Hello,

We make small geared drives and have our own gear cutting, moulding and circuit board lines. Robot builders keep asking us for a standard-size servo that turns endlessly and takes a yoke at both ends of its axis. Please design one for us, at 50,000 a year.

At 6 V it must give 26 kgf cm at stall and 55 rpm without load. In normal running it carries 3.4 kg on a level 25 mm arm, and a jam may stall it for a second or two. The supply is 4.8 to 6 V and trips at 4 A. Control is by the usual servo pulse, with stop at 1.5 ms and nothing for the user to trim. The lead must reach 200 mm and end in a three-way JR plug at 2.54 mm pitch.

Our two-part bracket closes round the body and leaves 41 x 20.5 mm under its mounting face; from 15 mm below that face the lead end is open. The ears need four open 4.5 mm slots on 48.8 x 10 mm. Arms have the standard 25-tooth spline socket (5.9 mm over the tips, 4 mm deep) and an M3 screw. The yoke's other cheek is 3 mm thick and turns with a 6 mm hole on a fixed pivot in line with the output. From spline tip to pivot tip we can take 57 mm. The mass limit is 75 g.

The robots work outdoors, so rain and splashes must stay out.

Works cost should stay under 12 euros. Our finest gear hob is module 0.3. Assembly is by hand at benches, so parts should find their own places.

Regards

# The design

**What the output has to stand**

26 kgf cm is 2.55 N m. On a 25 mm arm that is 2.55 / 0.025 = 102 N sideways on the shaft, in any direction. Normal running is 3.4 x 9.81 x 0.025 = 0.83 N m, so I rate the drive at 0.85 N m, a third of stall. Stall sizes the teeth and bearings; running load sets the heat.

A brushed iron-core motor, 17 mm across and 20 mm long, suits the cost aim better than a coreless one. It gives 15,100 rpm and stalls at 12.3 mN m and 3.5 A. About 0.1 ohm in lead, bridge and shunt brings stall down to 3.3 A and 11.5 mN m. To reach 55 rpm I need 15,100 / 55 = 274:1. With four meshes at about 0.95 each, stall torque is 0.0115 x 274 x 0.81 = 2.55 N m.

**Folding 274:1 into 41 mm**

Three stages would need about 6.5:1 each. Even a 10-tooth pinion then drives a 65-tooth wheel, which at module 0.3 is about 19.9 mm over the tips. In a 20.5 mm opening that leaves 0.3 mm a side for wall and clearance. So I take four stages: 10:53, 12:48 and 12:48 at module 0.3, and 13:42 at module 0.4.

Laid out in a row, the centres add up to 9.45 + 9 + 9 + 11 = 38.45 mm. With half the output wheel and half the motor the train is 55.6 mm long, too long for the opening. I fold it: the first and third gears share a middle pin 11 mm from the output, and the second gear stands at 20 mm, almost over the motor at 20.45 mm. The same sum is now 37.6 mm, inside a 40.5 x 20 mm body.

The fold has a price. The second gear's lower bush has to stand on a tower over the motor pinion, with a window through which the first wheel reaches that pinion. The second wheel becomes a hat that drops over the tower. The two gears on the middle pin run end to end; others that overlap in plan keep at least 0.3 mm between them after both have floated.

**Teeth**

The last mesh carries 2.55 / 0.0084 = 304 N. Over 3.8 mm of face at module 0.4, with a form factor near 0.37, that is about 540 MPa at the root. Both gears are therefore hardened steel. The third wheel sees 115 N on 2.5 mm, about 430 MPa, which is too much for brass, so it is case-hardened steel too. The second wheel takes 31 N on 1.5 mm, about 190 MPa, and the first 8 N on 1 mm, about 75; half-hard brass yields near 300, so both stay brass.

The first pinion has a 2 mm bore, which leaves (3.06 - 2) / 2 = 0.53 mm under its teeth. At 31 N so thin a rim brings the root to about 190 x 1.7 = 320 MPa; hardened 42CrMo4 yields above 900. The second pinion has the same teeth and 115 N, so I cut it on a solid shaft with its own journals.

**Two bearings in a short shaft**

A bearing below the output wheel would add its full 3.5 mm to the height. I put most of it inside the wheel instead, on a fixed post. The 618/6 (6 x 13 x 3.5 mm) leaves 1.27 mm between its seat and the tooth roots. An MR126 (6 x 12 x 3 mm) sits in the cover above. Their middles are 8.15 mm apart.

With the arm load at the spline's tip and 323 N along the line of tooth contact:
- upper: 102 x 15.35 / 8.15 + 323 x 1.3 / 8.15 = about 245 N, against a static rating of 295 N
- lower: 102 x 7.2 / 8.15 + 323 x 6.85 / 8.15 = about 360 N, against 440 N

The post bends under 360 x 1.75 = 630 N mm. Less its core hole and the flat that clears the first wheel, that is about 33 MPa before the small root radius concentrates it. Whether warm, damp glass-filled nylon takes this stall after stall isn't shown: the peak at the 0.15 mm radius must be calculated, and a steel post fitted if it is too high. Five spokes carry the load outward.

**A case in three layers, and a deck**

At 0.85 N m the motor draws about 1.1 A and loses 1.1² x 1.7 = 2 W. A nylon box would hold that heat in. A die-cast body could carry the bearings itself, but every casting would need its seats bored. I choose an extruded 6063-T6 middle case with a close motor pocket; both ends are milled and it is anodised. The lower supports of the gears go into a moulded PA6-GF30 deck, so one tool forms post, tower and two bush sockets. This is where the cost aim decides.

The gear cover and bottom cover are PA6-GF30 as well. The ears belong to the gear cover; stall torque loads them with about 2.55 / 0.0488 = 52 N at each end. The pivot belongs to the bottom cover. The motor centres the deck in the aluminium and two crush ribs clock it; two pilot arcs and two keys on the deck then place the cover. The deck stands 0.05 mm proud, so the cover clamps it.

**How the small parts are made**

The output gear combines teeth, bearing seat, journal and spline. Cutting all that from bar is slow, so it is metal injection moulded, then tapped, case-hardened, ground at the seats and nickel plated. The flat wheels are blanked from strip, broached and hobbed; the hat is turned first. Pinions are turned and hobbed. Each steel pinion has its teeth turned down at one end, and these stub teeth press into a matching broached hole, so torque does not depend on the press. The middle pin is headed, hardened and ground, and runs with the second shaft's journals in four turned brass bushes. The label is die cut.

**Water, current and the lead**

Moulded NBR gaskets, 0.85 mm thick, close both case joints in 0.65 mm of height. An O-ring seals the shaft, and one sits under each screw head because the screws pass inside the gaskets. The lead leaves through a moulded rubber grommet, glued to it, whose flanges pass a pull to the case.

The board lies beside the motor on four posts. It carries the controller, an H-bridge, a current shunt and a thermistor. I fit no position sensor to the output, since it has no end to its travel. Firmware, which is separate work, holds 3.5 A, cuts a stall after 2 s, stops the motor above 75 C, and shorts it at 1.5 ms. The 22 AWG lead is about 250 mm long. No wire crosses the moving joint.

**At the bench**

Wheels go on their pinions, bushes and bearings into their seats. The first gear slides into the deck sideways, the pin follows, and the motor is screwed on. The deck drops into the middle case; second gear, output gear and third gear follow from above, greased. Then come gasket and gear cover. From below go gasket, board with grommet, bottom cover and four 2 x 32 mm screws, which reach 5.3 mm into the gear cover. The same screws open it for service, but the board is soldered to lead and motor.

**Check against the brief**

Two points below call for a change that the model after this text still lacks; it can't be released without both.

- Stall torque and speed: torque calculated as 2.55 N m at 6 V, with nothing in hand; to be tested. Speed is missed: the calculated 55 rpm counts no gear drag, and any drag puts it below that, so the motor must be wound with fewer turns of thicker wire, which raises speed and torque. How many fewer has to be worked out from the measured drag, as stall current rises too, towards the 4 A trip; once it meets the 3.5 A that firmware holds, fewer turns cost torque, so that limit may have to rise as well.
- 3.4 kg at 25 mm: torque met, 0.83 N m against 2.55 at 6 V and 2.55 x 4.8 / 6 = 2.04 at 4.8 V; motor temperature to be tested.
- Jams, 4 A supply, stop at 1.5 ms: stall is 3.3 A; reversal, cut-out and neutral depend on firmware and are to be tested. Stop is missed with the arm loaded: shorting only slows the motor, and 3.4 kg still turns the output at about 0.83 x 0.81 / 274 / 0.0123 x 55 = 11 rpm. The motor needs a rotation sensor, so that firmware can hold the arm; its room, its cost and the heat of holding have to be worked out. No trimmer is fitted, so firmware must fix neutral; its dead band is yet to be set.
- Lead and plug: met, about 250 mm for a reach of 200, JR three-way.
- Bracket: met, 40.5 x 20 mm body in 41 x 20.5; the grommet sticks out only from 22 mm below the ears, and the end is open from 15.
- Slots: met, 4.5 mm on 48.8 x 10 mm.
- Arm: spline and M3 thread met; 4.1 mm of spline stands clear, which leaves only 0.1 mm between a 4 mm deep arm and the collar, so rubbing under load is to be tested.
- Pivot: met, 5.9 mm across for the 6 mm hole and 3.3 mm long beyond its collar for the 3 mm cheek.
- Spline tip to pivot tip: met, 51.3 of 57 mm.
- Mass: 68 g estimated; to be weighed.
- Rain and splashes: to be tested.
- Hob limit: met, modules 0.3 and 0.4.
- Hand assembly: lead-ins, keys and ribs serve it; to be tried at the bench.
- 12 euros: not costed; parts, tools and labour must be priced for 50,000 a year before release. The brushed motor, extrusion, single deck moulding and moulded output gear serve it.

The weak spots come from my own choices and stay open. The bearings have only about a fifth in hand at stall. Static ratings for these sizes differ between makers, and a lower one could use up that margin, so the supplier must confirm them. No clutch protects the teeth from a blow; I still need your worst case to size one. The 2 mm middle pin takes 304 + 115 = 419 N at stall, and its bending has yet to be checked. The tower gives sideways at stall and takes up part of the second wheel's clearance; how much is to be calculated, and the tower stiffened if they touch. I expect about 1.2 degrees of play at the output. Speed falls with load, because nothing measures it.

design.py (build123d, millimetres) builds the pieces and their assembly, and ends with product, the parts list, where each made piece names the folder of its shop programs. Its other words: bodies: what moves as one, the first standing still; joins: how the copies of a body hold; joints: a tree, each at 0 in the pose drawn; couples: gears, screws, belts and cables; cables: drawn only; order: each copy with the way it comes from, and how far; show: about six seconds of the product at work; in_place: wound, tied or threaded where it sits; yearly: how many are made in a year; spec: the ratings, loads, sizes and flows of such a product; drives: what moves each axis; tools: tool points with their payload. Part 1 of 2:

FILE: design.py
"""Standard-size continuous-rotation digital servo with a rear pivot boss: 26 kgf cm and 55 rpm at 6 V."""
from collections import namedtuple
from math import acos, cos, pi, radians, sin, tan

from build123d import *


# Case frame: Z along the output shaft from the outside of the bottom cover, X from the output toward the motor.
body_l, body_w, corner_r = 40.5, 20, 0.6
near_x = -10  # the cable end
far_x, centre_x = near_x + body_l, near_x + body_l / 2
tray_h, band_h, cover_h = 5.7, 22.7, 12.6
nip = 0.05  # the deck stands so much proud of the middle case, so that the gear cover clamps it
joint_z, sleeve_h = tray_h + band_h, band_h - nip
wall, draft_angle = 1.3, 0.5
room_l, room_w = body_l - 2 * wall, body_w - 2 * wall
spigot_play, spigot_t, spigot_h = 0.15, 0.8, 0.8  # the play takes up the nylon's stray and swell; crush ribs do the locating
spigot_l, spigot_w = room_l - 2 * spigot_play, room_w - 2 * spigot_play
inner_l, inner_w = spigot_l - 2 * spigot_t, spigot_w - 2 * spigot_t
crush_r, crush_x = 0.4, -2
screw_in, screw_d, screw_l, screw_head_d, screw_head_h = 2.4, 2, 32, 3.5, 1.3
screw_spots = [(x, y) for x in (near_x + screw_in, far_x - screw_in) for y in (screw_in - body_w / 2, body_w / 2 - screw_in)]
room_r = screw_in - wall
screw_pass_d, screw_pilot_d, screw_pilot_l = 2.3, 1.7, 6.3

# Gear train: four spur stages, 274 : 1
Gear = namedtuple("Gear", "module teeth shift backlash pressure_angle", defaults=(0.02, 20))
shift = 0.35
motor_pinion, first_wheel = Gear(0.3, 10, 0.42, 0), Gear(0.3, 53, -0.42, 0.05)
first_pinion, second_wheel = Gear(0.3, 12, shift), Gear(0.3, 48, -shift, 0.03)
second_pinion, third_wheel = first_pinion, second_wheel
third_pinion, output_wheel = Gear(0.4, 13, shift), Gear(0.4, 42, -shift, 0.03)


def centres(pinion, wheel):
    return pinion.module * (pinion.teeth + wheel.teeth) / 2


def tip_d(gear):
    return gear.module * (gear.teeth + 2 + 2 * gear.shift)


def root_d(gear):
    return gear.module * (gear.teeth - 2.5 + 2 * gear.shift)


middle_x = centres(third_pinion, output_wheel)
second_x = middle_x + centres(first_pinion, second_wheel)
motor_x = middle_x + centres(motor_pinion, first_wheel)

# Gear stack, with heights from the gear cover's joint face
end_play, rest = 0.2, 0.05  # along each axis in all, more than deck and cover stray together; the gap under each gear on the middle pin
gear_gap = 0.3  # left between two gears that overlap in plan, when each has floated as far as it can toward the other
press, hard_press, lead_in = 0.02, 0.01, 0.3  # a side: in brass and plastic, and in the hardened third wheel, which more would crack
bore_d, pin_play, grease_sink = 2, 0.03, 0.2
pin_d = bore_d - pin_play
bush_d, bush_l, bush_edge, bush_proud, bush_boss_d = 3.5, 2, 0.15, 0.2, 5.6
deck_z, deck_t, top_bush_z = -5.2, 2.2, 8.5
first_wheel_w, second_wheel_w, third_wheel_w, output_wheel_w = 1, 1.5, 2.5, 3.8
stub_proud, small_stub_d, large_stub_d = 0.15, 3.9, 5.7  # each pinion's teeth are turned down where its wheel sits
cup_d, cup_bore, cup_h, cup_edge, crown_t = 9.8, 8, 5.1, 0.3, 1.8  # the second wheel is a hat over the deck's tower
third_top = top_bush_z - end_play + 2 * rest
third_wheel_z = third_top - stub_proud - third_wheel_w
output_wheel_z = third_pinion_z = third_wheel_z - 2 * rest - gear_gap - end_play - output_wheel_w
second_wheel_z = third_pinion_z - 2 * rest - gear_gap - end_play / 2 - second_wheel_w
first_wheel_z = second_wheel_z - end_play / 2 - gear_gap - (end_play - rest) - first_wheel_w
first_pinion_z, second_pinion_z = first_wheel_z - stub_proud, second_wheel_z + cup_h - crown_t - stub_proud
first_pinion_l, second_pinion_l, third_pinion_l = third_pinion_z - rest - first_pinion_z, top_bush_z - end_play / 2 - second_pinion_z, third_top - third_pinion_z
middle_bush_z, far_bush_z = first_pinion_z - rest - bush_l, second_pinion_z - end_play / 2 - bush_l
middle_pin_l, journal_l = top_bush_z + bush_l - middle_bush_z - end_play, bush_l - end_play
motor_pinion_z, motor_pinion_l, motor_pinion_bore = deck_z + deck_t, 2.1, 1.45

# Output gear and its bearings. At stall, with a 25 mm arm in the worst direction, the MR126 above carries 245 N of its static 295
# and the 618/6 below 360 N of its static 440
upper_bearing, lower_bearing, bearing_edge = (6, 12, 3), (6, 13, 3.5), 0.15  # bore, outside, width
plastic_press = 0.03  # the upper outer ring stands still; it loses 0.002 of its 0.005 to 0.01 of clearance (MC3)
steel_press = 0.01  # the lower outer ring turns under the load and must grip; it loses 0.006 of its 0.013 to 0.02 (MC5)
upper_bearing_z, upper_relief_d, upper_relief_h = 8.6, 10, 0.15
hub_d, journal_play, post_play, relief_d, relief_h, web_t, skirt_d = 6.7, 0.01, 0.02, 11.2, 0.25, 1.2, 15
output_z = output_wheel_z + output_wheel_w - web_t - relief_h - lower_bearing[2]
spline_teeth, spline_d, spline_root_d, spline_land, spline_taper = 25, 5.9, 5.2, 0.1, 0.04  # the standard 25T servo spline
spline_tip_z, spline_l, spline_chamfer, spline_sink_d = 17.3, 4.7, 0.45, 4.2  # an arm with a socket 4 deep clears the collar
# The greased shaft seal is squeezed 0.15 a side. It rides up a lead-in onto the spline, and up another, inside the collar, onto the journal;
# tumbling rounds their edges
seal_lead_angle, seal_lead_l = 20, 0.6
seal_lead_rise = seal_lead_l * tan(radians(seal_lead_angle))
arm_screw_d, arm_screw_pitch, arm_thread_l, arm_drill_l = 3, 0.5, 6, 8  # M3 for the arm's screw
output_l, hub_top, skirt_h = spline_tip_z - output_z, upper_bearing_z - end_play - output_z, output_wheel_z - output_z

# Gear cover
ear_l, ear_t, ear_r = 7.6, 2.9, 2
slot_pitch_x, slot_pitch_y, slot_d, throat_w = 48.8, 10, 4.5, 2.8  # standard servo mounting pattern
gusset_l, gusset_h, gusset_t, gusset_r = 3.4, 1.3, 1, 0.4
gable = [(near_x, 8.9), (5.3, 11.6), (far_x, 7.9)]  # top edge of the side walls
roof_w, roof_end_r = 16.8, 2.4
roof = [(near_x, 11.1), (3, cover_h), (23.8, cover_h), (28.4, 8)]
platform_d, collar_foot_d, collar_d, collar_h, shaft_hole_d = 16.4, 11.8, 9.8, 0.6, 6.3
label_x, label_l, label_w, label_r, label_t = 16.75, 10.3, 13.8, 1.2, 0.15
edge_r = 0.3
ejector_d, ejector_h, ejector_pitch_x, ejector_pitch_y = 2.8, 0.1, 44.4, 16.4  # round marks under the ears
gear_clear, corner_boss_r, rib_t, lip_h = 0.3, 2, 0.9, 0.75
shaft_seal_d, shaft_cord, shaft_gland_d, shaft_gland_h = 5.8, 0.8, 7.3, 1.1

# The deck centres the gear cover by two pilot arcs round the output and by two keys: one beside them, one at the far end
pilot_d, pilot_h, pilot_play, pilot_arc, pilot_angles = 17.9, 1, 0.02, 52, (135, 225)
key_w, key_t, key_h, side_key_x = 2, 0.9, 2.4, 6.2

# Middle case
seal_cord, seal_land, seal_depth = 0.85, 0.4, 0.65
pocket_d, pocket_wall, lug_r, lug_slit = 17.1, 1.2, 2.2, 1.2

# Gear deck
rim_t, pad_r, deck_edge = 1, 2.4, 0.6
rim_gaps = {-1: (2.4, 20.5), 1: (7.3, 14.7)}  # on each side, for the first gear, which slides in through the longer one
post_d, post_foot_d, post_flat, post_core_d = 7.6, 9, 2.6, 1.6
spoke_t, spoke_angles = 1.5, (90, 135, 180, 225, 270)  # they carry the post's 360 N at stall to the rim and the pads
tower_d, window_x, window_top, pinion_room_top = 7.4, 19.5, -0.5, -0.35

# Bottom cover and grommet
pivot_d, pivot_l, pivot_collar_d, pivot_collar_l, pivot_hole_d = 5.9, 5.6, 8, 2.3, 2.6
head_sink_d, head_sink_h = 3.8, 1.7
dimple_x, dimple_d, dimple_h = 17, 2.4, 0.2
floor_t, screw_cord, screw_gland_d, screw_gland_h = 1.6, 0.5, 2.85, 0.6
screw_pad_r, screw_pad_h, screw_boss_r = 2.7, 3.2, 2
board_post, board_post_xs = 1.6, (-4.2, 13.6)
wire_d, neck_w, neck_t = 1.6, 6.4, 2.8
lead_grip, lead_web = 0.3, 0.5  # the lead is glued in the grommet and swells it; its flanges pass a pull to the case
lead_z = tray_h - neck_t / 2
flange_w, flange_t, flange_l = 7.8, 4.2, 0.8
nose_root, nose_tip, nose_l = (7, 3.1), (6, 2.8), 4.5

# Motor: 17 mm, brushed, three-pole iron core, 6 V, 15,100 rpm, 12.3 mN m and 3.5 A at stall
motor_d, motor_l, motor_shaft_d, motor_boss_d, motor_boss_h = 17, 20, 1.5, 4.5, 0.8
motor_screw_y, motor_screw_d, motor_screw_l, motor_face_t = 5.5, 1.6, 4, 2
tag_y, tag_l, rotor_play, motor_wire_d, motor_wire_bend = 4.5, 1.3, 0.05, 1.2, 4
motor_z = joint_z + deck_z

# Control board
board_z, board_t, board_play, board_float, board_end_x = 9.4, 1, 0.15, 0.2, 15
lead_pad_x, lead_pad_pitch, lead_hole_d = -3, 2.2, 1
motor_pad_x, motor_pad_y, motor_hole_d = 9.7, 3.6, 0.9
lead_pads = [(lead_pad_x, k * lead_pad_pitch) for k in (-1, 0, 1)]  # signal, plus, ground
motor_pads = [(motor_pad_x, k * motor_pad_y) for k in (-1, 1)]

# Plug: JR servo socket for three 0.64 mm square pins at 2.54 mm
plug_l, plug_w, plug_t, plug_rear_l, plug_rear_w, plug_pitch = 14.3, 7.8, 2.6, 5, 8.3, 2.54
tie_d = 1.3

ON_BASE = (Align.CENTER, Align.CENTER, Align.MIN)
HANGING = (Align.CENTER, Align.CENTER, Align.MAX)


def level(z):
    return Plane.XY.offset(z)


def polar(r, angle):
    return r * cos(angle), r * sin(angle)


def flank(gear, top_d, points):
    """Radius and half the tooth's angle along an involute flank, from its foot to the diameter top_d."""
    pitch_r, pressure = gear.module * gear.teeth / 2, radians(gear.pressure_angle)
    base_r = pitch_r * cos(pressure)
    thickness = gear.module * (pi / 2 + 2 * gear.shift * tan(pressure)) - gear.backlash
    involute = lambda angle: tan(angle) - angle
    foot = max(base_r, root_d(gear) / 2 + 0.35 * gear.module)
    radii = [foot + (top_d / 2 - foot) * (k / (points - 1)) ** 1.5 for k in range(points)]
    return [(r, thickness / 2 / pitch_r + involute(pressure) - involute(acos(min(base_r / r, 1)))) for r in radii]


def toothed(gear):
    """The outline of a spur gear with rounded roots and a tooth on +X."""
    side, root_r, pitch = flank(gear, tip_d(gear), 5), root_d(gear) / 2, 2 * pi / gear.teeth
    (foot_r, foot), (tip_r, tip) = side[0], side[-1]
    with BuildLine(mode=Mode.PRIVATE) as tooth:
        for hand in (-1, 1):
            Spline(*[polar(r, hand * half) for r, half in side])
        ThreePointArc(polar(tip_r, -tip), (tip_r, 0), polar(tip_r, tip))
        ThreePointArc(polar(foot_r, foot), polar(root_r, pitch / 2), polar(foot_r, pitch - foot))
    return Face(Wire([place * edge for place in PolarLocations(0, gear.teeth) for edge in tooth.edges()]))


def socket_corners(pinion, stub_d, grip=press):
    """Corners of the broached hole in a wheel, which takes the stub teeth of its pinion with a press."""
    side = flank(pinion, stub_d - 2 * grip, 3)
    tooth = [(r, -half) for r, half in side] + side[::-1]
    return [polar(r, 2 * pi * k / pinion.teeth + half) for k in range(pinion.teeth) for r, half in tooth]


def spline_corners():
    pitch = 2 * pi / spline_teeth
    return [polar(d / 2, (k + shift) * pitch + hand * spline_land / d) for k in range(spline_teeth) for d, shift in ((spline_d, 0), (spline_root_d, 0.5)) for hand in (-1, 1)]


def plan(length, width, radius):
    """A rounded rectangle about the middle of the case."""
    with BuildSketch(mode=Mode.PRIVATE) as outline:
        with Locations((centre_x, 0)):
            RectangleRounded(length, width, radius)
    return outline.sketch


def corners(radius):
    """The four corners of the case, each rounded about its screw."""
    size = 10
    out = size / 2 - radius
    with BuildSketch(mode=Mode.PRIVATE) as outline:
        with Locations(*[(x + (out if x > 0 else -out), y + (out if y > 0 else -out)) for x, y in screw_spots]):
            RectangleRounded(size, size, radius)
    return outline.sketch


def drafted(outline, start, end, angle=draft_angle):
    """An outline extruded from one height to another, narrowing by the mould's draft."""
    way = 1 if end > start else -1
    with BuildPart(mode=Mode.PRIVATE) as prism:
        for face in outline.faces():
            straight = extrude(level(start) * face, amount=abs(end - start), dir=(0, 0, way), mode=Mode.PRIVATE).solid()
            add(straight.draft(straight.faces() - straight.faces().filter_by(Axis.Z), Plane((0, 0, start), z_dir=(0, 0, way)), angle))
    return prism.part


def ridge(line, width, drop=0.0, end_r=0.0):
    """A drafted block of the given width, with its top along a line in the side view."""
    with BuildPart(mode=Mode.PRIVATE) as block:
        with BuildSketch(Plane.XZ) as side:
            top = [(x, z - drop) for x, z in line]
            start, top[0] = (top[0][0], 0), (top[0][0] + top[0][1] * tan(radians(draft_angle)), top[0][1])
            Polygon(start, (top[-1][0], 0), *top[::-1], align=None)
            if end_r:
                fillet(side.vertices().sort_by_distance((*top[0], 0))[0], end_r)
        extrude(amount=body_w, both=True)
        with BuildSketch():
            Rectangle(4 * body_l, width)
        extrude(amount=2 * cover_h, taper=draft_angle, mode=Mode.INTERSECT)
    return block.part


def key_spots(z):
    """Each key's place at the outside of the deck's rim, with X pointing outward"""
    return [Location((side_key_x, spigot_w / 2 - 0.05, z), (0, 0, 90)), Location((centre_x + spigot_l / 2 - 0.05, 0, z))]


def gear_room():
    """The hollow of the gear cover, which leaves its bosses and ribs standing"""
    boss_z = top_bush_z + bush_proud
    with BuildPart(mode=Mode.PRIVATE) as room:
        with BuildSketch(mode=Mode.PRIVATE) as hollow:
            add(plan(inner_l, inner_w, room_r) - corners(corner_boss_r))
            Rectangle(body_l, body_w, align=(Align.MAX, Align.CENTER), mode=Mode.SUBTRACT)
            Circle(pilot_d / 2)
        add(drafted(hollow.sketch, 0, cover_h))
        inner_roof = [*roof[:-1], (roof[-1][0] - wall / 2, roof[-1][1])]
        add(ridge(gable, 2 * body_w, wall - 0.1) + ridge(inner_roof, roof_w - 2 * (wall - 0.1), wall - 0.1), mode=Mode.INTERSECT)
        with BuildSketch(level(boss_z)):
            Circle(pilot_d / 2)
            with Locations((middle_x, 0), (second_x, 0)):
                Circle(bush_boss_d / 2)
                Rectangle(rib_t, body_w)
            with Locations((centre_x, 0)):
                Rectangle(body_l, rib_t)
        extrude(amount=cover_h, mode=Mode.SUBTRACT)
    return room.part


def bush_socket():
    """A blind socket with a lead-in, its mouth at the origin"""
    with BuildPart(mode=Mode.PRIVATE) as socket:
        Cylinder(bush_d / 2, bush_l - bush_proud, align=HANGING)
        Cone(bush_d / 2, bush_d / 2 + lead_in, lead_in, align=HANGING)
    return socket.part


def make_gear_cover():
    socket = bush_socket()
    with BuildPart() as cover:
        # Side walls under their gable
        add(drafted(plan(body_l, body_w, corner_r), 0, cover_h))
        add(ridge(gable, 2 * body_w), mode=Mode.INTERSECT)
        fillet(cover.edges().filter_by(lambda e: e.bounding_box().min.Z > ear_t), edge_r)
        # Roof, shaft platform and collar
        crown = ridge(roof, roof_w, end_r=roof_end_r)
        add(crown.fillet(edge_r, crown.edges().filter_by(lambda e: e.bounding_box().min.Z > ear_t and abs(e.center().Y) > 1 and e.center().X > near_x + 0.12)))
        with BuildSketch(Plane.XZ) as turret:
            Polygon((0, gable[0][1]), (platform_d / 2 + 0.05, gable[0][1]), (platform_d / 2, cover_h), (collar_foot_d / 2, cover_h),
                    (collar_d / 2, cover_h + collar_h), (0, cover_h + collar_h), align=None)
            fillet(turret.vertices().filter_by(lambda v: v.X > collar_foot_d / 2 + 1 and v.Y > gable[0][1] + 1), edge_r)
        revolve(axis=Axis.Z)
        # Ears with their open slots and gussets
        with BuildSketch(mode=Mode.PRIVATE) as ears:
            add(plan(body_l + 2 * ear_l, body_w, ear_r))
            with Locations((centre_x, 0)):
                with GridLocations(slot_pitch_x, slot_pitch_y, 2, 2):
                    Circle(slot_d / 2, mode=Mode.SUBTRACT)
                with GridLocations(slot_pitch_x + ear_l, slot_pitch_y, 2, 2):
                    Rectangle(ear_l, throat_w, mode=Mode.SUBTRACT)
            fillet(ears.vertices().filter_by(lambda v: abs(abs(abs(v.Y) - slot_pitch_y / 2) - throat_w / 2) < 0.01), 0.4)
        plate = drafted(ears.sketch, 0, ear_t)
        add(plate.fillet(edge_r, plate.edges().group_by(Axis.Z)[-1].filter_by(lambda e: e.length < body_l and abs(e.center().Y) < body_w / 2 - ear_r)))
        for x, way in ((near_x, -1), (far_x, 1)):
            with BuildPart() as gusset:
                with BuildSketch(Plane.XZ):
                    Polygon(*[(x + way * gusset_l, ear_t), (x - way * 0.2, ear_t + gusset_h), (x - way * 0.2, ear_t - 1),
                              (x + way * gusset_l, ear_t - 1)][::way], align=None)
                extrude(amount=gusset_t / 2, both=True)
                fillet(gusset.edges().filter_by(Plane.XZ).group_by(Axis.Z)[-1], gusset_r)
        with Locations((centre_x, 0)), GridLocations(ejector_pitch_x, ejector_pitch_y, 2, 2):
            Cylinder(ejector_d / 2, ejector_h, align=ON_BASE, mode=Mode.SUBTRACT)
        # Label recess
        with BuildSketch(level(cover_h)):
            with Locations((label_x, 0)):
                RectangleRounded(label_l + 0.3, label_w + 0.3, label_r + 0.15)
        extrude(amount=-label_t, mode=Mode.SUBTRACT)
        add(gear_room(), mode=Mode.SUBTRACT)
        # Keyways, and lips that close the seal's groove across the gaps in the deck's rim
        with Locations(*key_spots(0)), Locations((spigot_play, 0)):
            Box(2 * key_t, key_w + pilot_play, key_h + 0.2, align=(Align.MAX, Align.CENTER, Align.MIN), mode=Mode.SUBTRACT)
        for side, (start, end) in rim_gaps.items():
            start = max(start, side_key_x - key_w / 2)
            with BuildSketch(Plane.YZ.offset(start + 0.2)):
                Polygon(*[(side * y, z) for y, z in ((inner_w / 2, 0), (inner_w / 2, -lip_h), (spigot_w / 2 - lead_in, -lip_h),
                                                     (spigot_w / 2, lead_in - lip_h), (spigot_w / 2, 0))][::side], align=None)
            extrude(amount=end - start - 0.4)
        # Seal gland, and bearing seat, bush sockets and screw pilots, these three each with a lead-in
        boss_z, seat_r, seat_top = top_bush_z + bush_proud, (upper_bearing[1] - plastic_press) / 2, upper_bearing_z + upper_bearing[2]
        with BuildSketch(Plane.XZ):
            Polygon((0, boss_z), (seat_r + lead_in, boss_z), (seat_r, boss_z + lead_in), (seat_r, seat_top), (upper_relief_d / 2, seat_top),
                    (upper_relief_d / 2, seat_top + upper_relief_h), (shaft_gland_d / 2, seat_top + upper_relief_h),
                    (shaft_gland_d / 2, seat_top + shaft_gland_h), (shaft_hole_d / 2, seat_top + shaft_gland_h),
                    (shaft_hole_d / 2, cover_h + collar_h), (0, cover_h + collar_h), align=None)
        revolve(axis=Axis.Z, mode=Mode.SUBTRACT)
        with Locations(*[Location((x, 0, boss_z), (180, 0, 0)) for x in (middle_x, second_x)]):
            add(socket, mode=Mode.SUBTRACT)
        with Locations(*screw_spots):
            Cone(screw_pilot_d / 2, screw_pilot_d / 2 - screw_pilot_l * tan(radians(draft_angle)), screw_pilot_l, align=ON_BASE, mode=Mode.SUBTRACT)
            Cone(screw_d / 2 + 0.1, screw_pilot_d / 2 - 0.1, 0.35, align=ON_BASE, mode=Mode.SUBTRACT)
    return cover.part


def sleeve_section(pocket=pocket_d):
    """The middle case's extruded section: motor pocket and four open screw ports, whose lugs carry the deck"""
    with BuildSketch(mode=Mode.PRIVATE) as section:
        add(plan(room_l + wall, room_w + wall, room_r))
        with BuildSketch(mode=Mode.INTERSECT):
            with Locations((motor_x, 0)):
                Circle(pocket_d / 2 + pocket_wall)
                Rectangle(body_l, body_w, align=(Align.MIN, Align.CENTER))
            with Locations(*screw_spots[:2]):
                Circle(lug_r)
        add(plan(body_l, body_w, corner_r) - plan(room_l, room_w, room_r))
        fillet(section.vertices().filter_by(lambda v: 0 < v.X < motor_x), 0.8)
        with Locations((motor_x, 0)):
            Circle(pocket / 2, mode=Mode.SUBTRACT)
        for spot, angle in zip(screw_spots, (45, -45, 135, -135)):
            with Locations(Location(spot, angle)):
                Circle(room_r, mode=Mode.SUBTRACT)
                Rectangle(lug_r + 1, lug_slit, align=(Align.MIN, Align.CENTER), mode=Mode.SUBTRACT)
    return section.sketch


def seal_step():
    return plan(body_l - 2 * seal_land, body_w - 2 * seal_land, screw_in - seal_land)


board_rebate, deck_rebate = board_z + board_t + board_float - tray_h, -deck_z - nip


def make_middle_case():
    with BuildPart() as case:
        extrude(sleeve_section(), amount=sleeve_h)
        # At each end a step for the seal, and a rebate with a lead-in: for the board below, for the deck above
        for z, way, step, depth in ((0, 1, seal_depth, board_rebate), (sleeve_h, -1, seal_depth - nip, deck_rebate)):
            with BuildSketch(level(z)):
                add(seal_step())
            extrude(amount=way * step, mode=Mode.SUBTRACT)
            with BuildSketch(level(z)):
                add(plan(room_l, room_w, room_r))
            extrude(amount=way * depth, mode=Mode.SUBTRACT)
            ledge = case.faces().filter_by(Axis.Z).filter_by(lambda f: abs(f.center().Z - z - way * step) < 0.01)[0]
            chamfer(ledge.inner_wires()[0].edges(), lead_in)
        # Lead-in of the motor pocket, which runs out in the rebate's walls
        with BuildPart(mode=Mode.SUBTRACT):
            extrude(plan(room_l, room_w, room_r), amount=sleeve_h)
            with Locations((motor_x, 0, sleeve_h - deck_rebate)):
                Cone(pocket_d / 2 - lead_in, pocket_d / 2 + lead_in, 2 * lead_in, align=HANGING, mode=Mode.INTERSECT)
    return case.part


def deck_window():
    """The opening under the tower through which the first wheel reaches the motor pinion"""
    with BuildSketch(mode=Mode.PRIVATE) as window:
        with Locations((second_x, 0)):
            RegularPolygon(tower_d / 2 + 0.4, 8, major_radius=False, rotation=22.5)  # flat faces for the mould to shut on
        with Locations((window_x + 0.2, 0)):
            Rectangle(body_l, body_w, align=(Align.MIN, Align.CENTER), mode=Mode.SUBTRACT)
    return drafted(window.sketch, 0, window_top - deck_z, 3)


def deck_key():
    """Its sides have a lead-in"""
    with BuildPart(mode=Mode.PRIVATE) as key:
        Box(key_t, key_w, key_h, align=(Align.MAX, Align.CENTER, Align.MIN))
        chamfer(key.edges().group_by(Axis.Z)[-1].filter_by(Axis.X), 2 * lead_in)
    return key.part


def make_gear_deck():
    """Carries the motor, the lower ends of both gear axes and the lower bearing; its origin lies in its underside"""
    joint, shoulder, socket, key = -deck_z, output_z - deck_z, bush_socket(), deck_key()
    tower_top, boss_top = (z + bush_l - bush_proud - deck_z for z in (far_bush_z, middle_bush_z))
    post_r, post_top = (lower_bearing[0] - post_play) / 2, shoulder + lower_bearing[2]
    well_r, pilot_r = skirt_d / 2 + gear_clear, (pilot_d - pilot_play) / 2
    seat_r, room_top = (motor_boss_d + post_play) / 2, pinion_room_top - deck_z
    with BuildPart() as deck:
        # Plate with a lead-in. The motor centres it in the middle case's pocket, and two crush ribs at the output end clock it.
        with BuildSketch(mode=Mode.PRIVATE) as outline:
            add(plan(spigot_l, spigot_w, room_r))
            add(corners(screw_pass_d / 2), mode=Mode.SUBTRACT)
        with BuildSketch():
            add(outline.sketch)
            with Locations((crush_x, 0)), GridLocations(0, room_w - 2 * crush_r, 1, 2):
                Circle(crush_r)
        extrude(amount=deck_t)
        with BuildPart(mode=Mode.INTERSECT) as envelope:
            extrude(plan(room_l + 0.1, room_w + 0.1, room_r), amount=deck_t)
            chamfer(envelope.edges().group_by(Axis.Z)[0], deck_edge)
        # Rim, on which the gear cover is clamped and which backs the seal, relieved beside the second wheel; and spokes
        with BuildSketch(mode=Mode.PRIVATE) as rim:
            add(plan(spigot_l - 2 * rim_t, spigot_w - 2 * rim_t, room_r) - corners(pad_r))
            Rectangle(body_l, body_w, align=(Align.MAX, Align.CENTER), mode=Mode.SUBTRACT)
            Circle(well_r)
            with Locations((second_x, 0)):
                Circle(tip_d(second_wheel) / 2 + gear_clear)
            for side, (start, end) in rim_gaps.items():
                with Locations(((start + end) / 2, side * body_w / 2)):
                    Rectangle(end - start, body_w / 2)
        add(drafted(outline.sketch - rim.sketch, deck_t, joint))
        with BuildSketch(mode=Mode.PRIVATE) as spokes:
            for angle in spoke_angles:
                Rectangle(well_r + lead_in, spoke_t, rotation=angle, align=(Align.MIN, Align.CENTER))
        add(drafted(spokes.sketch, deck_t, shoulder - gear_clear))
        # Pilot and keys for the gear cover
        for angle in pilot_angles:
            with BuildSketch(Plane.XZ.rotated((0, 0, angle - pilot_arc / 2))):
                Polygon((well_r + 0.05, joint), (pilot_r, joint), (pilot_r, joint + pilot_h - lead_in), (pilot_r - lead_in, joint + pilot_h),
                        (well_r + 0.05, joint + pilot_h), align=None)
            revolve(axis=Axis.Z, revolution_arc=pilot_arc)
        with Locations(*key_spots(joint)):
            add(key)
        # Bearing post on a broad foot, with a radius at its root, flat on the side of the first wheel
        with BuildPart():
            with BuildSketch(Plane.XZ) as post:
                Polygon((0, deck_t), (post_foot_d / 2, deck_t), (post_d / 2, shoulder), (post_r, shoulder), (post_r, post_top - lead_in),
                        (post_r - lead_in, post_top), (0, post_top), align=None)
                fillet(post.vertices().sort_by_distance((post_r, shoulder, 0))[0], bearing_edge)
            revolve(axis=Axis.Z)
            split(bisect_by=Plane((post_flat, 0, deck_t), z_dir=(1, 0, tan(radians(draft_angle)))), keep=Keep.BOTTOM)
        # Boss of the middle pin, and the ribbed tower that holds the second pinion's bush over the motor pinion
        for angle in (-40, 0, 40):
            with BuildSketch(Plane((second_x, 0, deck_t), x_dir=polar(1, radians(angle)), z_dir=polar(1, radians(angle - 90)))):
                Polygon((2.5, 0), (6.5, 0), (6.5, 0.3), (2.5, 2), align=None)
            extrude(amount=rib_t / 2, both=True)
        with BuildSketch(level(deck_t)):
            with Locations((middle_x, 0)):
                Circle(bush_boss_d / 2 + 0.5)
        extrude(amount=boss_top - deck_t, taper=10)
        with BuildSketch(level(deck_t)):
            with Locations((second_x, 0)):
                Circle(tower_d / 2)
        extrude(amount=tower_top - deck_t, taper=draft_angle)
        add(deck_window(), mode=Mode.SUBTRACT)
        with Locations((middle_x, 0, boss_top), (second_x, 0, tower_top)):
            add(socket, mode=Mode.SUBTRACT)
        # Seat of the motor's boss with a lead-in, and the room for its pinion
        with BuildSketch(Plane((motor_x, 0, 0), x_dir=(-1, 0, 0), z_dir=(0, 1, 0))):
            Polygon((0, 0), (seat_r + lead_in, 0), (seat_r, lead_in), (seat_r, motor_boss_h), (seat_r - 0.06, room_top), (0, room_top), align=None)
        revolve(axis=Axis((motor_x, 0, 0), (0, 0, 1)), mode=Mode.SUBTRACT)
        Cone(post_core_d / 2 + 0.6, post_core_d / 2, post_top - wall, align=ON_BASE, mode=Mode.SUBTRACT)
        with Locations(*[(motor_x, y) for y in (-motor_screw_y, motor_screw_y)]):
            Cylinder(motor_screw_d / 2 + 0.1, deck_t, align=ON_BASE, mode=Mode.SUBTRACT)
    return deck.part


def grommet_notch():
    with BuildPart(mode=Mode.PRIVATE) as notch:
        with Locations((near_x, 0, tray_h - neck_t)):
            Box(wall + 0.2, neck_w, neck_t, align=(Align.MIN, Align.CENTER, Align.MIN))
    return notch.part


def make_bottom_cover():
    with BuildPart() as tray:
        add(drafted(plan(body_l, body_w, corner_r), tray_h, 0))
        fillet(tray.edges().group_by(Axis.Z)[0], edge_r)
        # Rear pivot, in line with the output
        with BuildSketch(Plane.XZ) as pivot:
            Polygon((0, 0), (0, -pivot_l), (pivot_d / 2 - 0.03, -pivot_l), (pivot_d / 2, -pivot_collar_l),
                    (pivot_collar_d / 2 - 0.03, -pivot_collar_l), (pivot_collar_d / 2, 0), align=None)
            fillet(pivot.vertices().filter_by(lambda v: v.X > 1 and v.Y < 0 and abs(v.X - pivot_d / 2) > 0.01), edge_r)
        revolve(axis=Axis.Z)
        with Locations((0, 0, 0)):
            Cone(pivot_hole_d / 2, pivot_hole_d / 2 - 0.05, pivot_l, align=HANGING, mode=Mode.SUBTRACT)
        with Locations((dimple_x, 0, 0)):
            Cone(dimple_d / 2, dimple_d / 4, dimple_h, align=ON_BASE, mode=Mode.SUBTRACT)
        # Hollow, widened for the motor and for the grommet's inner flange, with a pad over each screw head
        for radius, floor in ((screw_pad_r, floor_t), (screw_boss_r, screw_pad_h)):
            with BuildSketch(mode=Mode.PRIVATE) as hollow:
                add(plan(inner_l, inner_w, room_r))
                with Locations((motor_x, 0)):
                    Circle(motor_d / 2 + 0.2)
                with Locations((near_x + wall, 0)):
                    Rectangle(wall, flange_w + 0.4, align=(Align.MIN, Align.CENTER))
                add(corners(radius), mode=Mode.SUBTRACT)
            add(drafted(hollow.sketch, tray_h, floor), mode=Mode.SUBTRACT)
        add(grommet_notch(), mode=Mode.SUBTRACT)
        # Lip that enters the middle case and closes the seal's groove, its two crush ribs, and four posts under the board
        with BuildSketch(level(tray_h)):
            add(plan(spigot_l, spigot_w, room_r))
            add(plan(inner_l, inner_w, room_r), mode=Mode.SUBTRACT)
            add(corners(screw_pass_d / 2), mode=Mode.SUBTRACT)
            with Locations((motor_x, 0)):
                Rectangle(flange_w + 0.4, body_w, mode=Mode.SUBTRACT)
            Rectangle(2 * body_l, flange_w + 0.4, mode=Mode.SUBTRACT)
        extrude(amount=spigot_h + seal_depth)
        chamfer(tray.edges().group_by(Axis.Z)[-1].filter_by(lambda e: e.length > spigot_t + 1), lead_in)
        with Locations((crush_x, 0, tray_h)), GridLocations(0, room_w - 2 * crush_r, 1, 2):
            Cylinder(crush_r, spigot_h + seal_depth - lead_in, align=ON_BASE)
        with BuildSketch(level(floor_t)):
            with Locations(*[(x, y * (spigot_w - board_post) / 2) for x in board_post_xs for y in (-1, 1)]):
                Rectangle(board_post, board_post)
        extrude(amount=board_z - floor_t, taper=draft_angle)
        # Screw holes: counterbore, gland for the O-ring, clearance
        with Locations(*screw_spots):
            Cylinder(head_sink_d / 2, head_sink_h, align=ON_BASE, mode=Mode.SUBTRACT)
            Cylinder(screw_gland_d / 2, head_sink_h + screw_gland_h, align=ON_BASE, mode=Mode.SUBTRACT)
            Cone(screw_pass_d / 2, screw_pass_d / 2 - 0.05, tray_h, align=ON_BASE, mode=Mode.SUBTRACT)
    return tray.part


def lead_slot():
    """The grommet's hole follows the three cores and the webs between them"""
    with BuildSketch(mode=Mode.PRIVATE) as slot:
        with GridLocations(wire_d, 0, 3, 1):
            Circle((wire_d - lead_grip) / 2)
        Rectangle(2 * wire_d, lead_web)
    return slot.sketch


def make_grommet():
    """Z runs out along the lead, from the outside of the case wall."""
    with BuildPart() as grommet:
        with BuildSketch(level(-wall)):
            Rectangle(neck_w, neck_t)
        extrude(amount=wall)
        for z in (0, -wall - flange_l):
            with BuildSketch(level(z)):
                RectangleRounded(flange_w, flange_t, 0.8)
            extrude(amount=flange_l)
        fillet(grommet.edges().group_by(Axis.Z)[-1], edge_r)
        for z, size in ((flange_l, nose_root), (flange_l + nose_l, nose_tip)):
            with BuildSketch(level(z)):
                RectangleRounded(*size, 0.4)
        loft()
        with BuildSketch():
            add(lead_slot())
        extrude(amount=2 * nose_l, both=True, mode=Mode.SUBTRACT)
    return grommet.part


def make_case_seal():
    """A gasket moulded to the outline of the middle case's step, so that it lies there unstrained; grease keeps it in"""
    inset = seal_land + seal_cord / 2 + 0.01
    path = plan(body_l - 2 * inset, body_w - 2 * inset, screw_in - inset).wire()
    with BuildPart() as seal:
        with BuildSketch(Plane(path @ 0, z_dir=path % 0)):
            Circle(seal_cord / 2)
        sweep(path=path)
    return seal.part


def make_label():
    with BuildPart() as label:
        with BuildSketch():
            RectangleRounded(label_l, label_w, label_r)
        extrude(amount=label_t)
    return label.part


def make_output_gear():
    journal_r, spline_r, foot = (upper_bearing[0] - journal_play) / 2, spline_d / 2, output_l - spline_l
    seat_r, seat_h, core_r = (lower_bearing[1] - steel_press) / 2, lower_bearing[2], (arm_screw_d - arm_screw_pitch) / 2
    with BuildPart() as gear:
        extrude(level(skirt_h) * toothed(output_wheel), amount=output_wheel_w)
        with Locations((0, 0, skirt_h)):
            Cone(hub_d / 2 + 0.05, hub_d / 2, hub_top - skirt_h, align=ON_BASE)
        fillet(gear.edges().filter_by(GeomType.CIRCLE).filter_by(lambda e: e.length > hub_d).sort_by(Axis.Z)[0], 0.2)
        Cylinder(skirt_d / 2, skirt_h, align=ON_BASE)
        Cylinder(journal_r, foot, align=ON_BASE)
        with Locations((0, 0, foot)):  # the spline's grooves run out in the seal's lead-in
            Cone(journal_r, journal_r - seal_lead_rise, seal_lead_l, align=ON_BASE)
        for z, size in ((foot, 1), (output_l, 1 - spline_taper / spline_d)):
            with BuildSketch(level(z)):
                Polygon(*[(x * size, y * size) for x, y in spline_corners()], align=None)
        loft(ruled=True)
        with BuildSketch(Plane.XZ):
            # Seat of the lower bearing, relieved over its inner ring
            Polygon((0, 0), (seat_r + lead_in, 0), (seat_r, lead_in), (seat_r, seat_h), (relief_d / 2, seat_h),
                    (relief_d / 2, seat_h + relief_h), (0, seat_h + relief_h), align=None)
            with Locations((0, output_l)):
                # Countersunk, tapped hole, and the spline's chamfer, which ends in the seal's lead-in
                Polygon((0, 0), (0, -arm_drill_l - 0.45), (core_r, -arm_drill_l), (core_r, -arm_thread_l), (arm_screw_d / 2, -arm_thread_l),
                        (arm_screw_d / 2, (arm_screw_d - spline_sink_d) / 2), (spline_sink_d / 2, 0), align=None)
                knee = spline_chamfer - seal_lead_rise
                Polygon((spline_r - spline_chamfer, 0), (spline_r - seal_lead_rise, -knee), (spline_r, -knee - seal_lead_l), (spline_r, 0), align=None)
        revolve(axis=Axis.Z, mode=Mode.SUBTRACT)
    return gear.part


def pinion(gear, length, stub_d, stub_l):
    """The teeth of a steel pinion; the stub at their lower end goes into the wheel"""
    with BuildPart(mode=Mode.PRIVATE) as part:
        extrude(toothed(gear), amount=length)
        with BuildSketch(Plane.XZ):
            Polygon((stub_d / 2 - stub_proud, 0), (tip_d(gear), 0), (tip_d(gear), stub_l), (stub_d / 2, stub_l), (stub_d / 2, stub_proud), align=None)
        revolve(axis=Axis.Z, mode=Mode.SUBTRACT)
    return part.part


def bored_pinion(gear, length, stub_d, stub_l):
    """It runs on the middle pin; the countersink at each end holds grease"""
    with BuildPart() as part:
        add(pinion(gear, length, stub_d, stub_l))
        Hole(bore_d / 2)
        chamfer(part.edges().filter_by(GeomType.CIRCLE).filter_by(lambda e: abs(e.radius - bore_d / 2) < 0.01 and e.is_closed), grease_sink)
    return part.part


def make_first_pinion():
    return bored_pinion(first_pinion, first_pinion_l, small_stub_d, first_wheel_w + stub_proud)


def make_second_pinion():
    """A bore would leave too thin a rim for its 115 N, so the teeth are cut on a shaft that runs in the bushes"""
    teeth = pinion(second_pinion, second_pinion_l, small_stub_d, crown_t + stub_proud)
    with BuildPart() as part:
        Cylinder(pin_d / 2, second_pinion_l + 2 * journal_l, align=ON_BASE)
        chamfer(part.edges().filter_by(GeomType.CIRCLE), lead_in)
        with Locations((0, 0, journal_l)):
            add(teeth)
    return part.part


def make_third_pinion():
    """Its bore is reamed to size before hardening instead of honed after"""
    return bored_pinion(third_pinion, third_pinion_l, large_stub_d, third_wheel_w + stub_proud)


def flat_wheel(gear, width, socket):
    """A flat wheel with a toothed hole"""
    with BuildPart() as wheel:
        with BuildSketch():
            add(toothed(gear))
            Polygon(*socket, align=None, mode=Mode.SUBTRACT)
        extrude(amount=width)
    return wheel.part


def make_first_wheel():
    return flat_wheel(first_wheel, first_wheel_w, socket_corners(first_pinion, small_stub_d))


def make_third_wheel():
    """Case-hardened for 115 N at stall; the teeth of its hole carry the torque, and the press only keeps it in place"""
    return flat_wheel(third_wheel, third_wheel_w, socket_corners(third_pinion, large_stub_d, hard_press))


def make_second_wheel():
    with BuildPart() as wheel:
        extrude(toothed(second_wheel), amount=second_wheel_w)
        Cylinder(cup_d / 2, cup_h, align=ON_BASE)
        chamfer(wheel.edges().group_by(Axis.Z)[-1], cup_edge)
        Cylinder(cup_bore / 2, cup_h - crown_t, align=ON_BASE, mode=Mode.SUBTRACT)
        with BuildSketch():
            Polygon(*socket_corners(second_pinion, small_stub_d), align=None)
        extrude(amount=cup_h, mode=Mode.SUBTRACT)
    return wheel.part


def make_motor_pinion():
    with BuildPart() as part:
        extrude(toothed(motor_pinion), amount=motor_pinion_l)
        Hole(motor_pinion_bore / 2)
    return part.part


def make_middle_pin():
    with BuildPart() as part:
        Cylinder(pin_d / 2, middle_pin_l, align=ON_BASE)
        chamfer(part.edges().filter_by(GeomType.CIRCLE), lead_in)
    return part.part


def make_pin_bush():
    """Its outside is knurled and bites into the plastic; the knurl is drawn plain"""
    with BuildPart() as bush:
        Cylinder(bush_d / 2 + press, bush_l, align=ON_BASE)
        Hole(bore_d / 2)
        chamfer(bush.edges().filter_by(GeomType.CIRCLE), bush_edge)
    return bush.part


def board_outline():
    with BuildSketch(mode=Mode.PRIVATE) as outline:
        with Locations((near_x + wall + board_play, 0)):
            Rectangle(board_end_x - near_x - wall - board_play, room_w - 2 * board_play, align=(Align.MIN, Align.CENTER))
        add(corners(screw_pass_d / 2 + 0.1), mode=Mode.SUBTRACT)
        with Locations((motor_x, 0)):
            Circle(motor_d / 2 + 0.4, mode=Mode.SUBTRACT)
    return outline.sketch


def make_control_board():
    with BuildPart() as board:
        extrude(board_outline(), amount=board_t)
        with Locations(*lead_pads):
            Hole(lead_hole_d / 2)
        with Locations(*motor_pads):
            Hole(motor_hole_d / 2)
    return board.part


# Bought parts
def make_motor():
    """Can, magnets, brush cap and solder tags; the mounting face lies at z = 0"""
    with BuildPart() as motor:
        Cylinder(motor_d / 2, motor_l, align=HANGING)
        fillet(motor.edges().filter_by(GeomType.CIRCLE), 0.5)
        Cylinder(motor_boss_d / 2, motor_boss_h, align=ON_BASE)
        with Locations((0, 0, -motor_l)):
            Cylinder(2.5, 1.2, align=HANGING)
            with GridLocations(0, 2 * tag_y, 1, 2):
                Box(1.6, 0.3, tag_l, align=HANGING)
        with Locations((0, 0, -motor_face_t)):
            Cylinder(motor_d / 2 - 0.7, motor_l - 2 * motor_face_t, align=HANGING, mode=Mode.SUBTRACT)
        with BuildSketch(level(-3.5)):
            Circle(motor_d / 2 - 0.5)
            Circle(5.9, mode=Mode.SUBTRACT)
            Rectangle(4, motor_d, mode=Mode.SUBTRACT)
        extrude(amount=-11)
        with Locations((0, 0, motor_boss_h)):
            Cylinder(motor_shaft_d / 2 + 0.02, motor_l + motor_boss_h + 0.5, align=HANGING, mode=Mode.SUBTRACT)
        with GridLocations(0, 2 * motor_screw_y, 1, 2):
            Cylinder(motor_screw_d / 2, motor_face_t, align=HANGING, mode=Mode.SUBTRACT)
    return motor.part


def make_motor_rotor():
    """Shaft and three wound poles"""
    shaft_top = motor_pinion_z + motor_pinion_l - deck_z
    with BuildPart() as rotor:
        with BuildSketch(level(-4)):
            Circle(5.7)
            with PolarLocations(3.9, 3):
                Circle(1, mode=Mode.SUBTRACT)
                Rectangle(3, 1, align=(Align.MIN, Align.CENTER), mode=Mode.SUBTRACT)
        extrude(amount=-10)
        with Locations((0, 0, -motor_face_t - rotor_play)):
            Cylinder(1.7, motor_l - 2 * motor_face_t - 2 * rotor_play, align=HANGING)
        with Locations((0, 0, shaft_top)):
            Cylinder(motor_shaft_d / 2, shaft_top + motor_l + 0.3, align=HANGING)
        chamfer(rotor.edges().group_by(Axis.Z)[-1], 0.15)
    return rotor.part


def bearing_ring(size, inner):
    """Balls and cage are drawn as part of the outer ring"""
    bore, outside, width = size
    split = bore + (outside - bore) * 0.28
    with BuildPart() as ring:
        with BuildSketch():
            Circle((split if inner else outside) / 2)
            Circle((bore if inner else split + 0.04) / 2, mode=Mode.SUBTRACT)
        extrude(amount=width)
        chamfer(ring.edges().filter_by(GeomType.CIRCLE).group_by(SortBy.RADIUS)[0 if inner else -1], bearing_edge)
        if not inner:  # balls and cage lie a little below the faces
            with Locations((0, 0, 0), (0, 0, width)):
                Cylinder(outside / 2 - 0.7, 0.3, mode=Mode.SUBTRACT)
    return ring.part


def make_upper_bearing_inner():
    return bearing_ring(upper_bearing, True)


def make_upper_bearing_outer():
    return bearing_ring(upper_bearing, False)


def make_lower_bearing_inner():
    return bearing_ring(lower_bearing, True)


def make_lower_bearing_outer():
    return bearing_ring(lower_bearing, False)


def pan_head_screw(d, length, head_d, head_h):
    with BuildPart() as screw:
        Cylinder(head_d / 2, head_h, align=ON_BASE)
        fillet(screw.edges().group_by(Axis.Z)[-1], head_h / 2)
        Cylinder(d / 2, length, align=HANGING)
        chamfer(screw.edges().group_by(Axis.Z)[0], d / 8)
        for plane in (Plane.XZ, Plane.YZ):  # cross recess
            with BuildSketch(plane):
                Polygon((0.32 * head_d, head_h), (-0.32 * head_d, head_h), (-0.2, 0.25), (0.2, 0.25), align=None)
            extrude(amount=d / 8, both=True, mode=Mode.SUBTRACT)
    return screw.part


def make_case_screw():
    return pan_head_screw(screw_d, screw_l, screw_head_d, screw_head_h)


def make_motor_screw():
    return pan_head_screw(motor_screw_d, motor_screw_l, 3.2, 1.3)


def o_ring(bore, cord):
    with BuildPart() as ring:
        Torus((bore + cord) / 2, cord / 2)
    return ring.part


def make_shaft_seal():
    return o_ring(shaft_seal_d, shaft_cord)


def make_screw_seal():
    return o_ring(screw_d - 0.1, screw_cord)


def make_plug_housing():
    """X runs from the wire entry to the mouth; the latch windows face +Z."""
    along = (Align.MIN, Align.CENTER, Align.CENTER)
    with BuildPart() as plug:
        Box(plug_l, plug_w, plug_t, align=along)
        chamfer(plug.edges().filter_by(Axis.X).group_by(Axis.Z)[0], 0.6)
        Box(plug_rear_l, plug_rear_w, plug_t, align=along)
        with GridLocations(0, plug_pitch, 1, 3):
            Box(plug_l - 0.8, 1.8, 1.7, align=along, mode=Mode.SUBTRACT)
            Box(plug_l, 1.1, 1.1, align=along, mode=Mode.SUBTRACT)
        with BuildSketch(level(plug_t / 2)):
            with Locations((7.3, 0)), GridLocations(0, plug_pitch, 1, 3):
                Rectangle(2.2, 1.8, align=(Align.MIN, Align.CENTER))
                Rectangle(6.6, 1.8)
                with Locations((-1.5, 0)):
                    Rectangle(3.6, 1.2, mode=Mode.SUBTRACT)
            with Locations((9.5, 0)):
                Rectangle(plug_l, plug_w, align=(Align.MIN, Align.CENTER), mode=Mode.SUBTRACT)
        extrude(amount=-plug_t / 2, mode=Mode.SUBTRACT)
    return plug.part


def make_plug_contact():
    with BuildPart() as contact:
        with BuildSketch(Plane.YZ.offset(7.6)):
            Rectangle(1.6, 1.7)
            Rectangle(0.7, 0.7, mode=Mode.SUBTRACT)
        extrude(amount=plug_l - 8.4)
        with Locations((2, 0, -0.7)):
            Box(5.6, 1.6, 0.3, align=(Align.MIN, Align.CENTER, Align.CENTER))
    return contact.part


def make_cable_tie():
    """Two turns of coated wire round the four runs of the lead; Z runs along the hank."""
    half_w, half_h, pitch = 4, 3.3, 2.7
    turn = [(half_w, -half_h), (half_w, half_h), (-half_w, half_h), (-half_w, -half_h)]
    with BuildPart() as tie:
        with BuildLine() as path:
            FilletPolyline((-1, -half_h, -pitch * 0.8), *[(x, y, z) for z in (-pitch / 2, pitch / 2) for x, y in turn], (1, -half_h, pitch * 0.8), radius=2.2)
        with BuildSketch(Plane(path.line @ 0, z_dir=path.line % 0)):
            Circle(tie_d / 2)
        sweep()
    return tie.part


case = Plane((0, 0, body_w / 2), x_dir=(0, 1, 0), z_dir=(-1, 0, 0)).location
gearbox = case * Pos(0, 0, joint_z)
plug = Plane((-5, -29.4, 14.5), x_dir=(0.67, 0.61, 0.42), z_dir=(0.7, -0.71, -0.09)).location
tie = Plane((-36.5, -36.85, 5.9), x_dir=(-0.26, -0.97, 0), z_dir=(-0.97, 0.26, 0)).location
flipped = Rot(180, 0, 0)
shaft_axis = [-1, 0, 0]


def spot(x, y, z, frame=case):
    return [round(v, 2) for v in (frame * Pos(x, y, z)).position]


def axle(x, z, turn=0.0):
    return gearbox * Location((x, 0, z), (0, 0, turn))

# Each gear is turned so that a tooth faces a gap of its mate.
third_turn = 0
second_turn = 180 / second_pinion.teeth
first_turn = 180 / first_pinion.teeth
motor_turn = (180 - first_turn * first_wheel.teeth % 360) / motor_pinion.teeth

if __name__ == "__main__":
    bush, case_seal, screw_seal = make_pin_bush(), make_case_seal(), make_screw_seal()
    case_screw, motor_screw, contact = make_case_screw(), make_motor_screw(), make_plug_contact()
    seat_top = upper_bearing_z + upper_bearing[2]
    assembly = Compound(children=[
        case * Pos(0, 0, tray_h) * make_middle_case(),  # Middle case-1
        gearbox * make_gear_cover(),  # Gear cover-1
        case * make_bottom_cover(),  # Bottom cover-1
        axle(0, deck_z) * make_gear_deck(),  # Gear deck-1
        axle(label_x, cover_h - label_t) * make_label(),  # Label-1
        axle(0, output_z) * make_output_gear(),  # Output gear-1
        axle(middle_x, third_wheel_z, third_turn) * make_third_wheel(),  # Third wheel-1
        axle(middle_x, third_top, third_turn) * flipped * make_third_pinion(),  # Third pinion-1
        axle(second_x, second_wheel_z, second_turn) * make_second_wheel(),  # Second wheel-1
        axle(second_x, second_pinion_z - journal_l, second_turn) * make_second_pinion(),  # Second pinion-1
        axle(middle_x, first_wheel_z, first_turn) * make_first_wheel(),  # First wheel-1
        axle(middle_x, first_pinion_z, first_turn) * make_first_pinion(),  # First pinion-1
        axle(motor_x, motor_pinion_z, motor_turn) * make_motor_pinion(),  # Motor pinion-1
        axle(motor_x, deck_z) * make_motor(),  # Motor-1
        axle(motor_x, deck_z) * make_motor_rotor(),  # Motor rotor-1
        *[gearbox * Pos(motor_x, y, deck_z + deck_t) * motor_screw for y in (-motor_screw_y, motor_screw_y)],  # Motor screw
        axle(middle_x, middle_bush_z + end_play / 2) * make_middle_pin(),  # Middle pin-1
        *[axle(x, z) * bush for x, z in ((middle_x, middle_bush_z), (second_x, far_bush_z), (middle_x, top_bush_z), (second_x, top_bush_z))],  # Pin bush
        axle(0, upper_bearing_z) * make_upper_bearing_inner(),  # Upper bearing inner-1
        axle(0, upper_bearing_z) * make_upper_bearing_outer(),  # Upper bearing outer-1
        axle(0, output_z) * make_lower_bearing_inner(),  # Lower bearing inner-1
        axle(0, output_z) * make_lower_bearing_outer(),  # Lower bearing outer-1
        axle(0, seat_top + (upper_relief_h + shaft_gland_h) / 2) * make_shaft_seal(),  # Shaft seal-1
        *[case * Pos(0, 0, z) * case_seal for z in (tray_h + seal_depth / 2, joint_z - seal_depth / 2)],  # Case seal
        *[case * Pos(x, y, head_sink_h + screw_gland_h / 2) * screw_seal for x, y in screw_spots],  # Screw seal
        *[case * Pos(x, y, head_sink_h) * flipped * case_screw for x, y in screw_spots],  # Case screw
        case * Pos(0, 0, board_z) * make_control_board(),  # Control board-1
        case * Plane((near_x, 0, lead_z), x_dir=(0, 1, 0), z_dir=(-1, 0, 0)).location * make_grommet(),  # Grommet-1
        plug * make_plug_housing(),  # Plug housing-1
        *[plug * Pos(0, k * plug_pitch, 0) * contact for k in (-1, 0, 1)],  # Plug contact
        tie * make_cable_tie(),  # Cable tie-1
    ])

# The middle core of the lead, from the grommet round the hank to the plug
hank = [(-5.1, -19.3, 10.1), (-7.5, -23.4, 9.9), (-11.3, -27, 9.4), (-17.2, -30.7, 8.4), (-22.2, -33.5, 7.3), (-27.8, -35.1, 6.4), (-33.6, -34.8, 6),
        (-38.3, -33.4, 5.9), (-44.1, -30.5, 5.9), (-48.8, -26.9, 6), (-52.7, -23.6, 6), (-56.5, -22.2, 5.9), (-60.2, -23.2, 5.8), (-61.7, -26.2, 5.7),
        (-60.5, -29.6, 5.6), (-57.7, -32.3, 5.6), (-53.8, -34.5, 5.6), (-48.7, -36.5, 5.8), (-41.3, -38.2, 5.9), (-34.3, -39.8, 5.8), (-27.8, -40.1, 5.8),
        (-21.1, -39.1, 6.1), (-14.2, -37.2, 6.4), (-10.6, -35, 6.4), (-9.9, -32.3, 6.3), (-12.3, -31, 5.9), (-16, -31.9, 5), (-20.3, -34.6, 3.9),
        (-26.1, -37.4, 3.5), (-33.1, -38.3, 4.9), (-38.9, -37.1, 5.5), (-43.1, -36, 5.6), (-48.2, -34.9, 5.4), (-54.8, -32.1, 5.3), (-58.8, -29, 5.4),
        (-60.1, -26.2, 5.6), (-59.2, -24.4, 5.8), (-56.7, -23.8, 6), (-53.8, -24.9, 6.1), (-49.8, -28.2, 6.1), (-45.3, -31.8, 6.1), (-39.3, -34.8, 6.2),
        (-35.2, -36.1, 6.4), (-31.3, -37.1, 6.9), (-25.1, -38, 8), (-19.4, -37.1, 9.3), (-13.6, -35, 11.1), (-8.6, -32.1, 12.8)]


def cable(d, finish, points):
    """A cable on the case through (place, direction) points."""
    return {"d": d, "finish": finish, "through": [["case", [round(v, 2) for v in at], [round(v, 3) for v in way.normalized()]] for at, way in points]}


def inside(x, y, z, way):
    return Vector(spot(x, y, z)), Vector(spot(*way)) - Vector(spot(0, 0, 0))


def lead_core(k, finish):
    """k: -1 signal, 0 plus, 1 ground. The three lie side by side and fan out to the board and to the plug."""
    out, y, bend = (-1, 0, 0), k * wire_d, board_z - lead_z
    points = [inside(*lead_pads[k + 1], board_z, (0, 0, -1)), inside(lead_pad_x - bend, y, lead_z, out), inside(near_x - flange_l - nose_l, y, lead_z, out)]
    mouth, heading, side = plug.position, plug.x_axis.direction, -plug.y_axis.direction
    if side.Z < 0:
        side = -side
    line = [points[-1][0] + Vector(0, 0, y), *map(Vector, hank), mouth]
    for n in range(1, len(line) - 1):
        fan = max(0, 1 - (len(line) - 1 - n) / 4)
        across = Vector(0, 0, wire_d) * (1 - fan) + side * plug_pitch * fan
        points.append((line[n] - across * k, (line[n + 1] - line[n]).normalized() + (line[n] - line[n - 1]).normalized()))
    return cable(wire_d, finish, points + [(mouth - side * plug_pitch * k + heading * along, heading) for along in (0, 3)])


def motor_wire(k, finish):
    z, (x, y) = motor_z - motor_l - tag_l + 0.6, motor_pads[k]
    tag = (tag_y + 0.15) * (1 if y > 0 else -1)
    down, along = (0, 0, -1), (1, 0, 0)
    return cable(motor_wire_d, finish, [inside(x, y, board_z, down), inside(x, y, z + motor_wire_bend, down), inside(x + motor_wire_bend, y, z, along),
                                        inside(motor_x - 0.8, tag, z, along)])


def hinge(name, body, x):
    return {"name": name, "type": "hinge", "on": "case", "moves": body, "at": spot(x, 0, 0, gearbox), "axis": shaft_axis}


def mesh(follows, drive, pinion_gear, wheel, between):
    return {"follows": follows, "drive": drive, "ratio": -wheel.teeth / pinion_gear.teeth, "between": between}


def put(copies, way, travel):
    return {"put": copies, "from": way, "travel": travel}


def copies(piece, count):
    return [f"{piece}-{n + 1}" for n in range(count)]


above, below = shaft_axis, [-v for v in shaft_axis]
motor_name = "brushed iron-core DC motor 17 x 20 mm, 6 V 4.9 W, 15100 rpm, stall 12.3 mN m at 3.5 A, knurled shaft 1.5"
plug_name = "JR servo plug, 3-way, 2.54 mm, 3 A, 5 A peak, with crimp contacts"
black = "#2c2c2e plastic"

product = {
    "name": "Continuous-rotation digital servo, 26 kgf cm",
    "yearly": 50000,
    "pieces": {
        "Middle case": {"folder": "middle_case", "material": "aluminium 6063-T6", "finish": "#d8302f anodised aluminium"},
        "Gear cover": {"folder": "gear_cover", "material": "PA6-GF30", "finish": black},
        "Bottom cover": {"folder": "bottom_cover", "material": "PA6-GF30", "finish": black},
        "Gear deck": {"folder": "gear_deck", "material": "PA6-GF30", "finish": black},
        "Label": {"folder": "label", "material": "PET", "finish": "#f5503c plastic"},
        "Grommet": {"folder": "grommet", "material": "rubber NBR", "finish": "black rubber"},
        "Case seal": {"folder": "case_seal", "material": "rubber NBR", "finish": "black rubber"},
        "Output gear": {"folder": "output_gear", "material": "case-hardening steel 16MnCr5", "finish": "nickel"},
        "Third wheel": {"folder": "third_wheel", "material": "case-hardening steel 16MnCr5", "finish": "steel"},
        "Second wheel": {"folder": "second_wheel", "material": "brass C360", "finish": "brass"},
        "First wheel": {"folder": "first_wheel", "material": "brass C260", "finish": "brass"},
        "Third pinion": {"folder": "third_pinion", "material": "alloy steel 42CrMo4", "finish": "steel"},
        "Second pinion": {"folder": "second_pinion", "material": "alloy steel 42CrMo4", "finish": "steel"},
        "First pinion": {"folder": "first_pinion", "material": "alloy steel 42CrMo4", "finish": "steel"},
        "Motor pinion": {"folder": "motor_pinion", "material": "brass C360", "finish": "brass"},
        "Middle pin": {"folder": "middle_pin", "material": "bearing steel 100Cr6", "finish": "steel"},
        "Pin bush": {"folder": "pin_bush", "material": "brass C360", "finish": "brass"},
        "Control board": {"folder": "control_board", "material": "FR4", "finish": "green"},
        "Motor": {"bought": motor_name, "material": "steel", "finish": "zinc steel", "grams": 13,
                  "threads": [{"male": False, "d": motor_screw_d, "pitch": 0.35, "from": [0, y, 0], "to": [0, y, -motor_face_t]} for y in (-motor_screw_y, motor_screw_y)]},
        "Motor rotor": {"bought": motor_name, "material": "steel", "finish": "copper", "grams": 6},
        "Motor screw": {"bought": "ISO7045 M1.6x4", "finish": "blackened steel"},
        "Case screw": {"bought": "cross pan head thread-forming screw for plastics 2 x 32, head 3.5", "material": "steel", "finish": "blackened steel",
                       "threads": [{"male": True, "d": screw_d, "pitch": -0.6, "from": [0, 0, 8 - screw_l], "to": [0, 0, -screw_l]}]},
        **{f"{place} bearing {ring}": {"bought": f"ball bearing {code} {size[0]} x {size[1]} x {size[2]}", "material": "bearing steel 100Cr6", "finish": "steel"}
           for place, code, size in (("Upper", "MR126 open MC3", upper_bearing), ("Lower", "618/6 open MC5", lower_bearing)) for ring in ("inner", "outer")},
        "Shaft seal": {"bought": "O-ring 5.8 x 0.8 NBR", "material": "rubber NBR", "finish": "black rubber"},
        "Screw seal": {"bought": "O-ring 1.9 x 0.5 NBR", "material": "rubber NBR", "finish": "black rubber"},
        "Plug housing": {"bought": plug_name, "material": "PA6", "finish": black},
        "Plug contact": {"bought": plug_name, "material": "phosphor bronze", "finish": "gold"},
        "Cable tie": {"bought": "PVC-coated twist tie wire 1.3", "material": "PVC", "finish": "black plastic", "grams": 0.2},
    },
    "bodies": {
        "case": ["Middle case-1"],
        # The upper bearing's inner ring is a slip fit on the journal, and the middle pin lies free in its bushes; each counts to one body
        "output": ["Output gear-1", "Upper bearing inner-1", "Lower bearing outer-1"],
        "third gear": ["Third wheel-1", "Third pinion-1"],
        "second gear": ["Second wheel-1", "Second pinion-1"],
        "first gear": ["First wheel-1", "First pinion-1"],
        "rotor": ["Motor rotor-1", "Motor pinion-1"],
    },
    "joins": [
        *[[f"{stage} pinion-1", f"{stage} wheel-1", "press"] for stage in ("First", "Second", "Third")],
        ["Motor pinion-1", "Motor rotor-1", "press"],
        *[[f"Pin bush-{n}", "Gear deck-1", "press"] for n in (1, 2)],
        *[[f"Pin bush-{n}", "Gear cover-1", "press"] for n in (3, 4)],
        ["Upper bearing outer-1", "Gear cover-1", "press"],
        ["Lower bearing outer-1", "Output gear-1", "press"],
        ["Label-1", "Gear cover-1", "glue"],
        *[[f"Motor screw-{n}", "Motor-1", "glue"] for n in (1, 2)],  # thread locker
    ],
    "joints": [hinge("output", "output", 0), hinge("third gear", "third gear", middle_x), hinge("second gear", "second gear", second_x),
               hinge("first gear", "first gear", middle_x), hinge("rotor", "rotor", motor_x)],
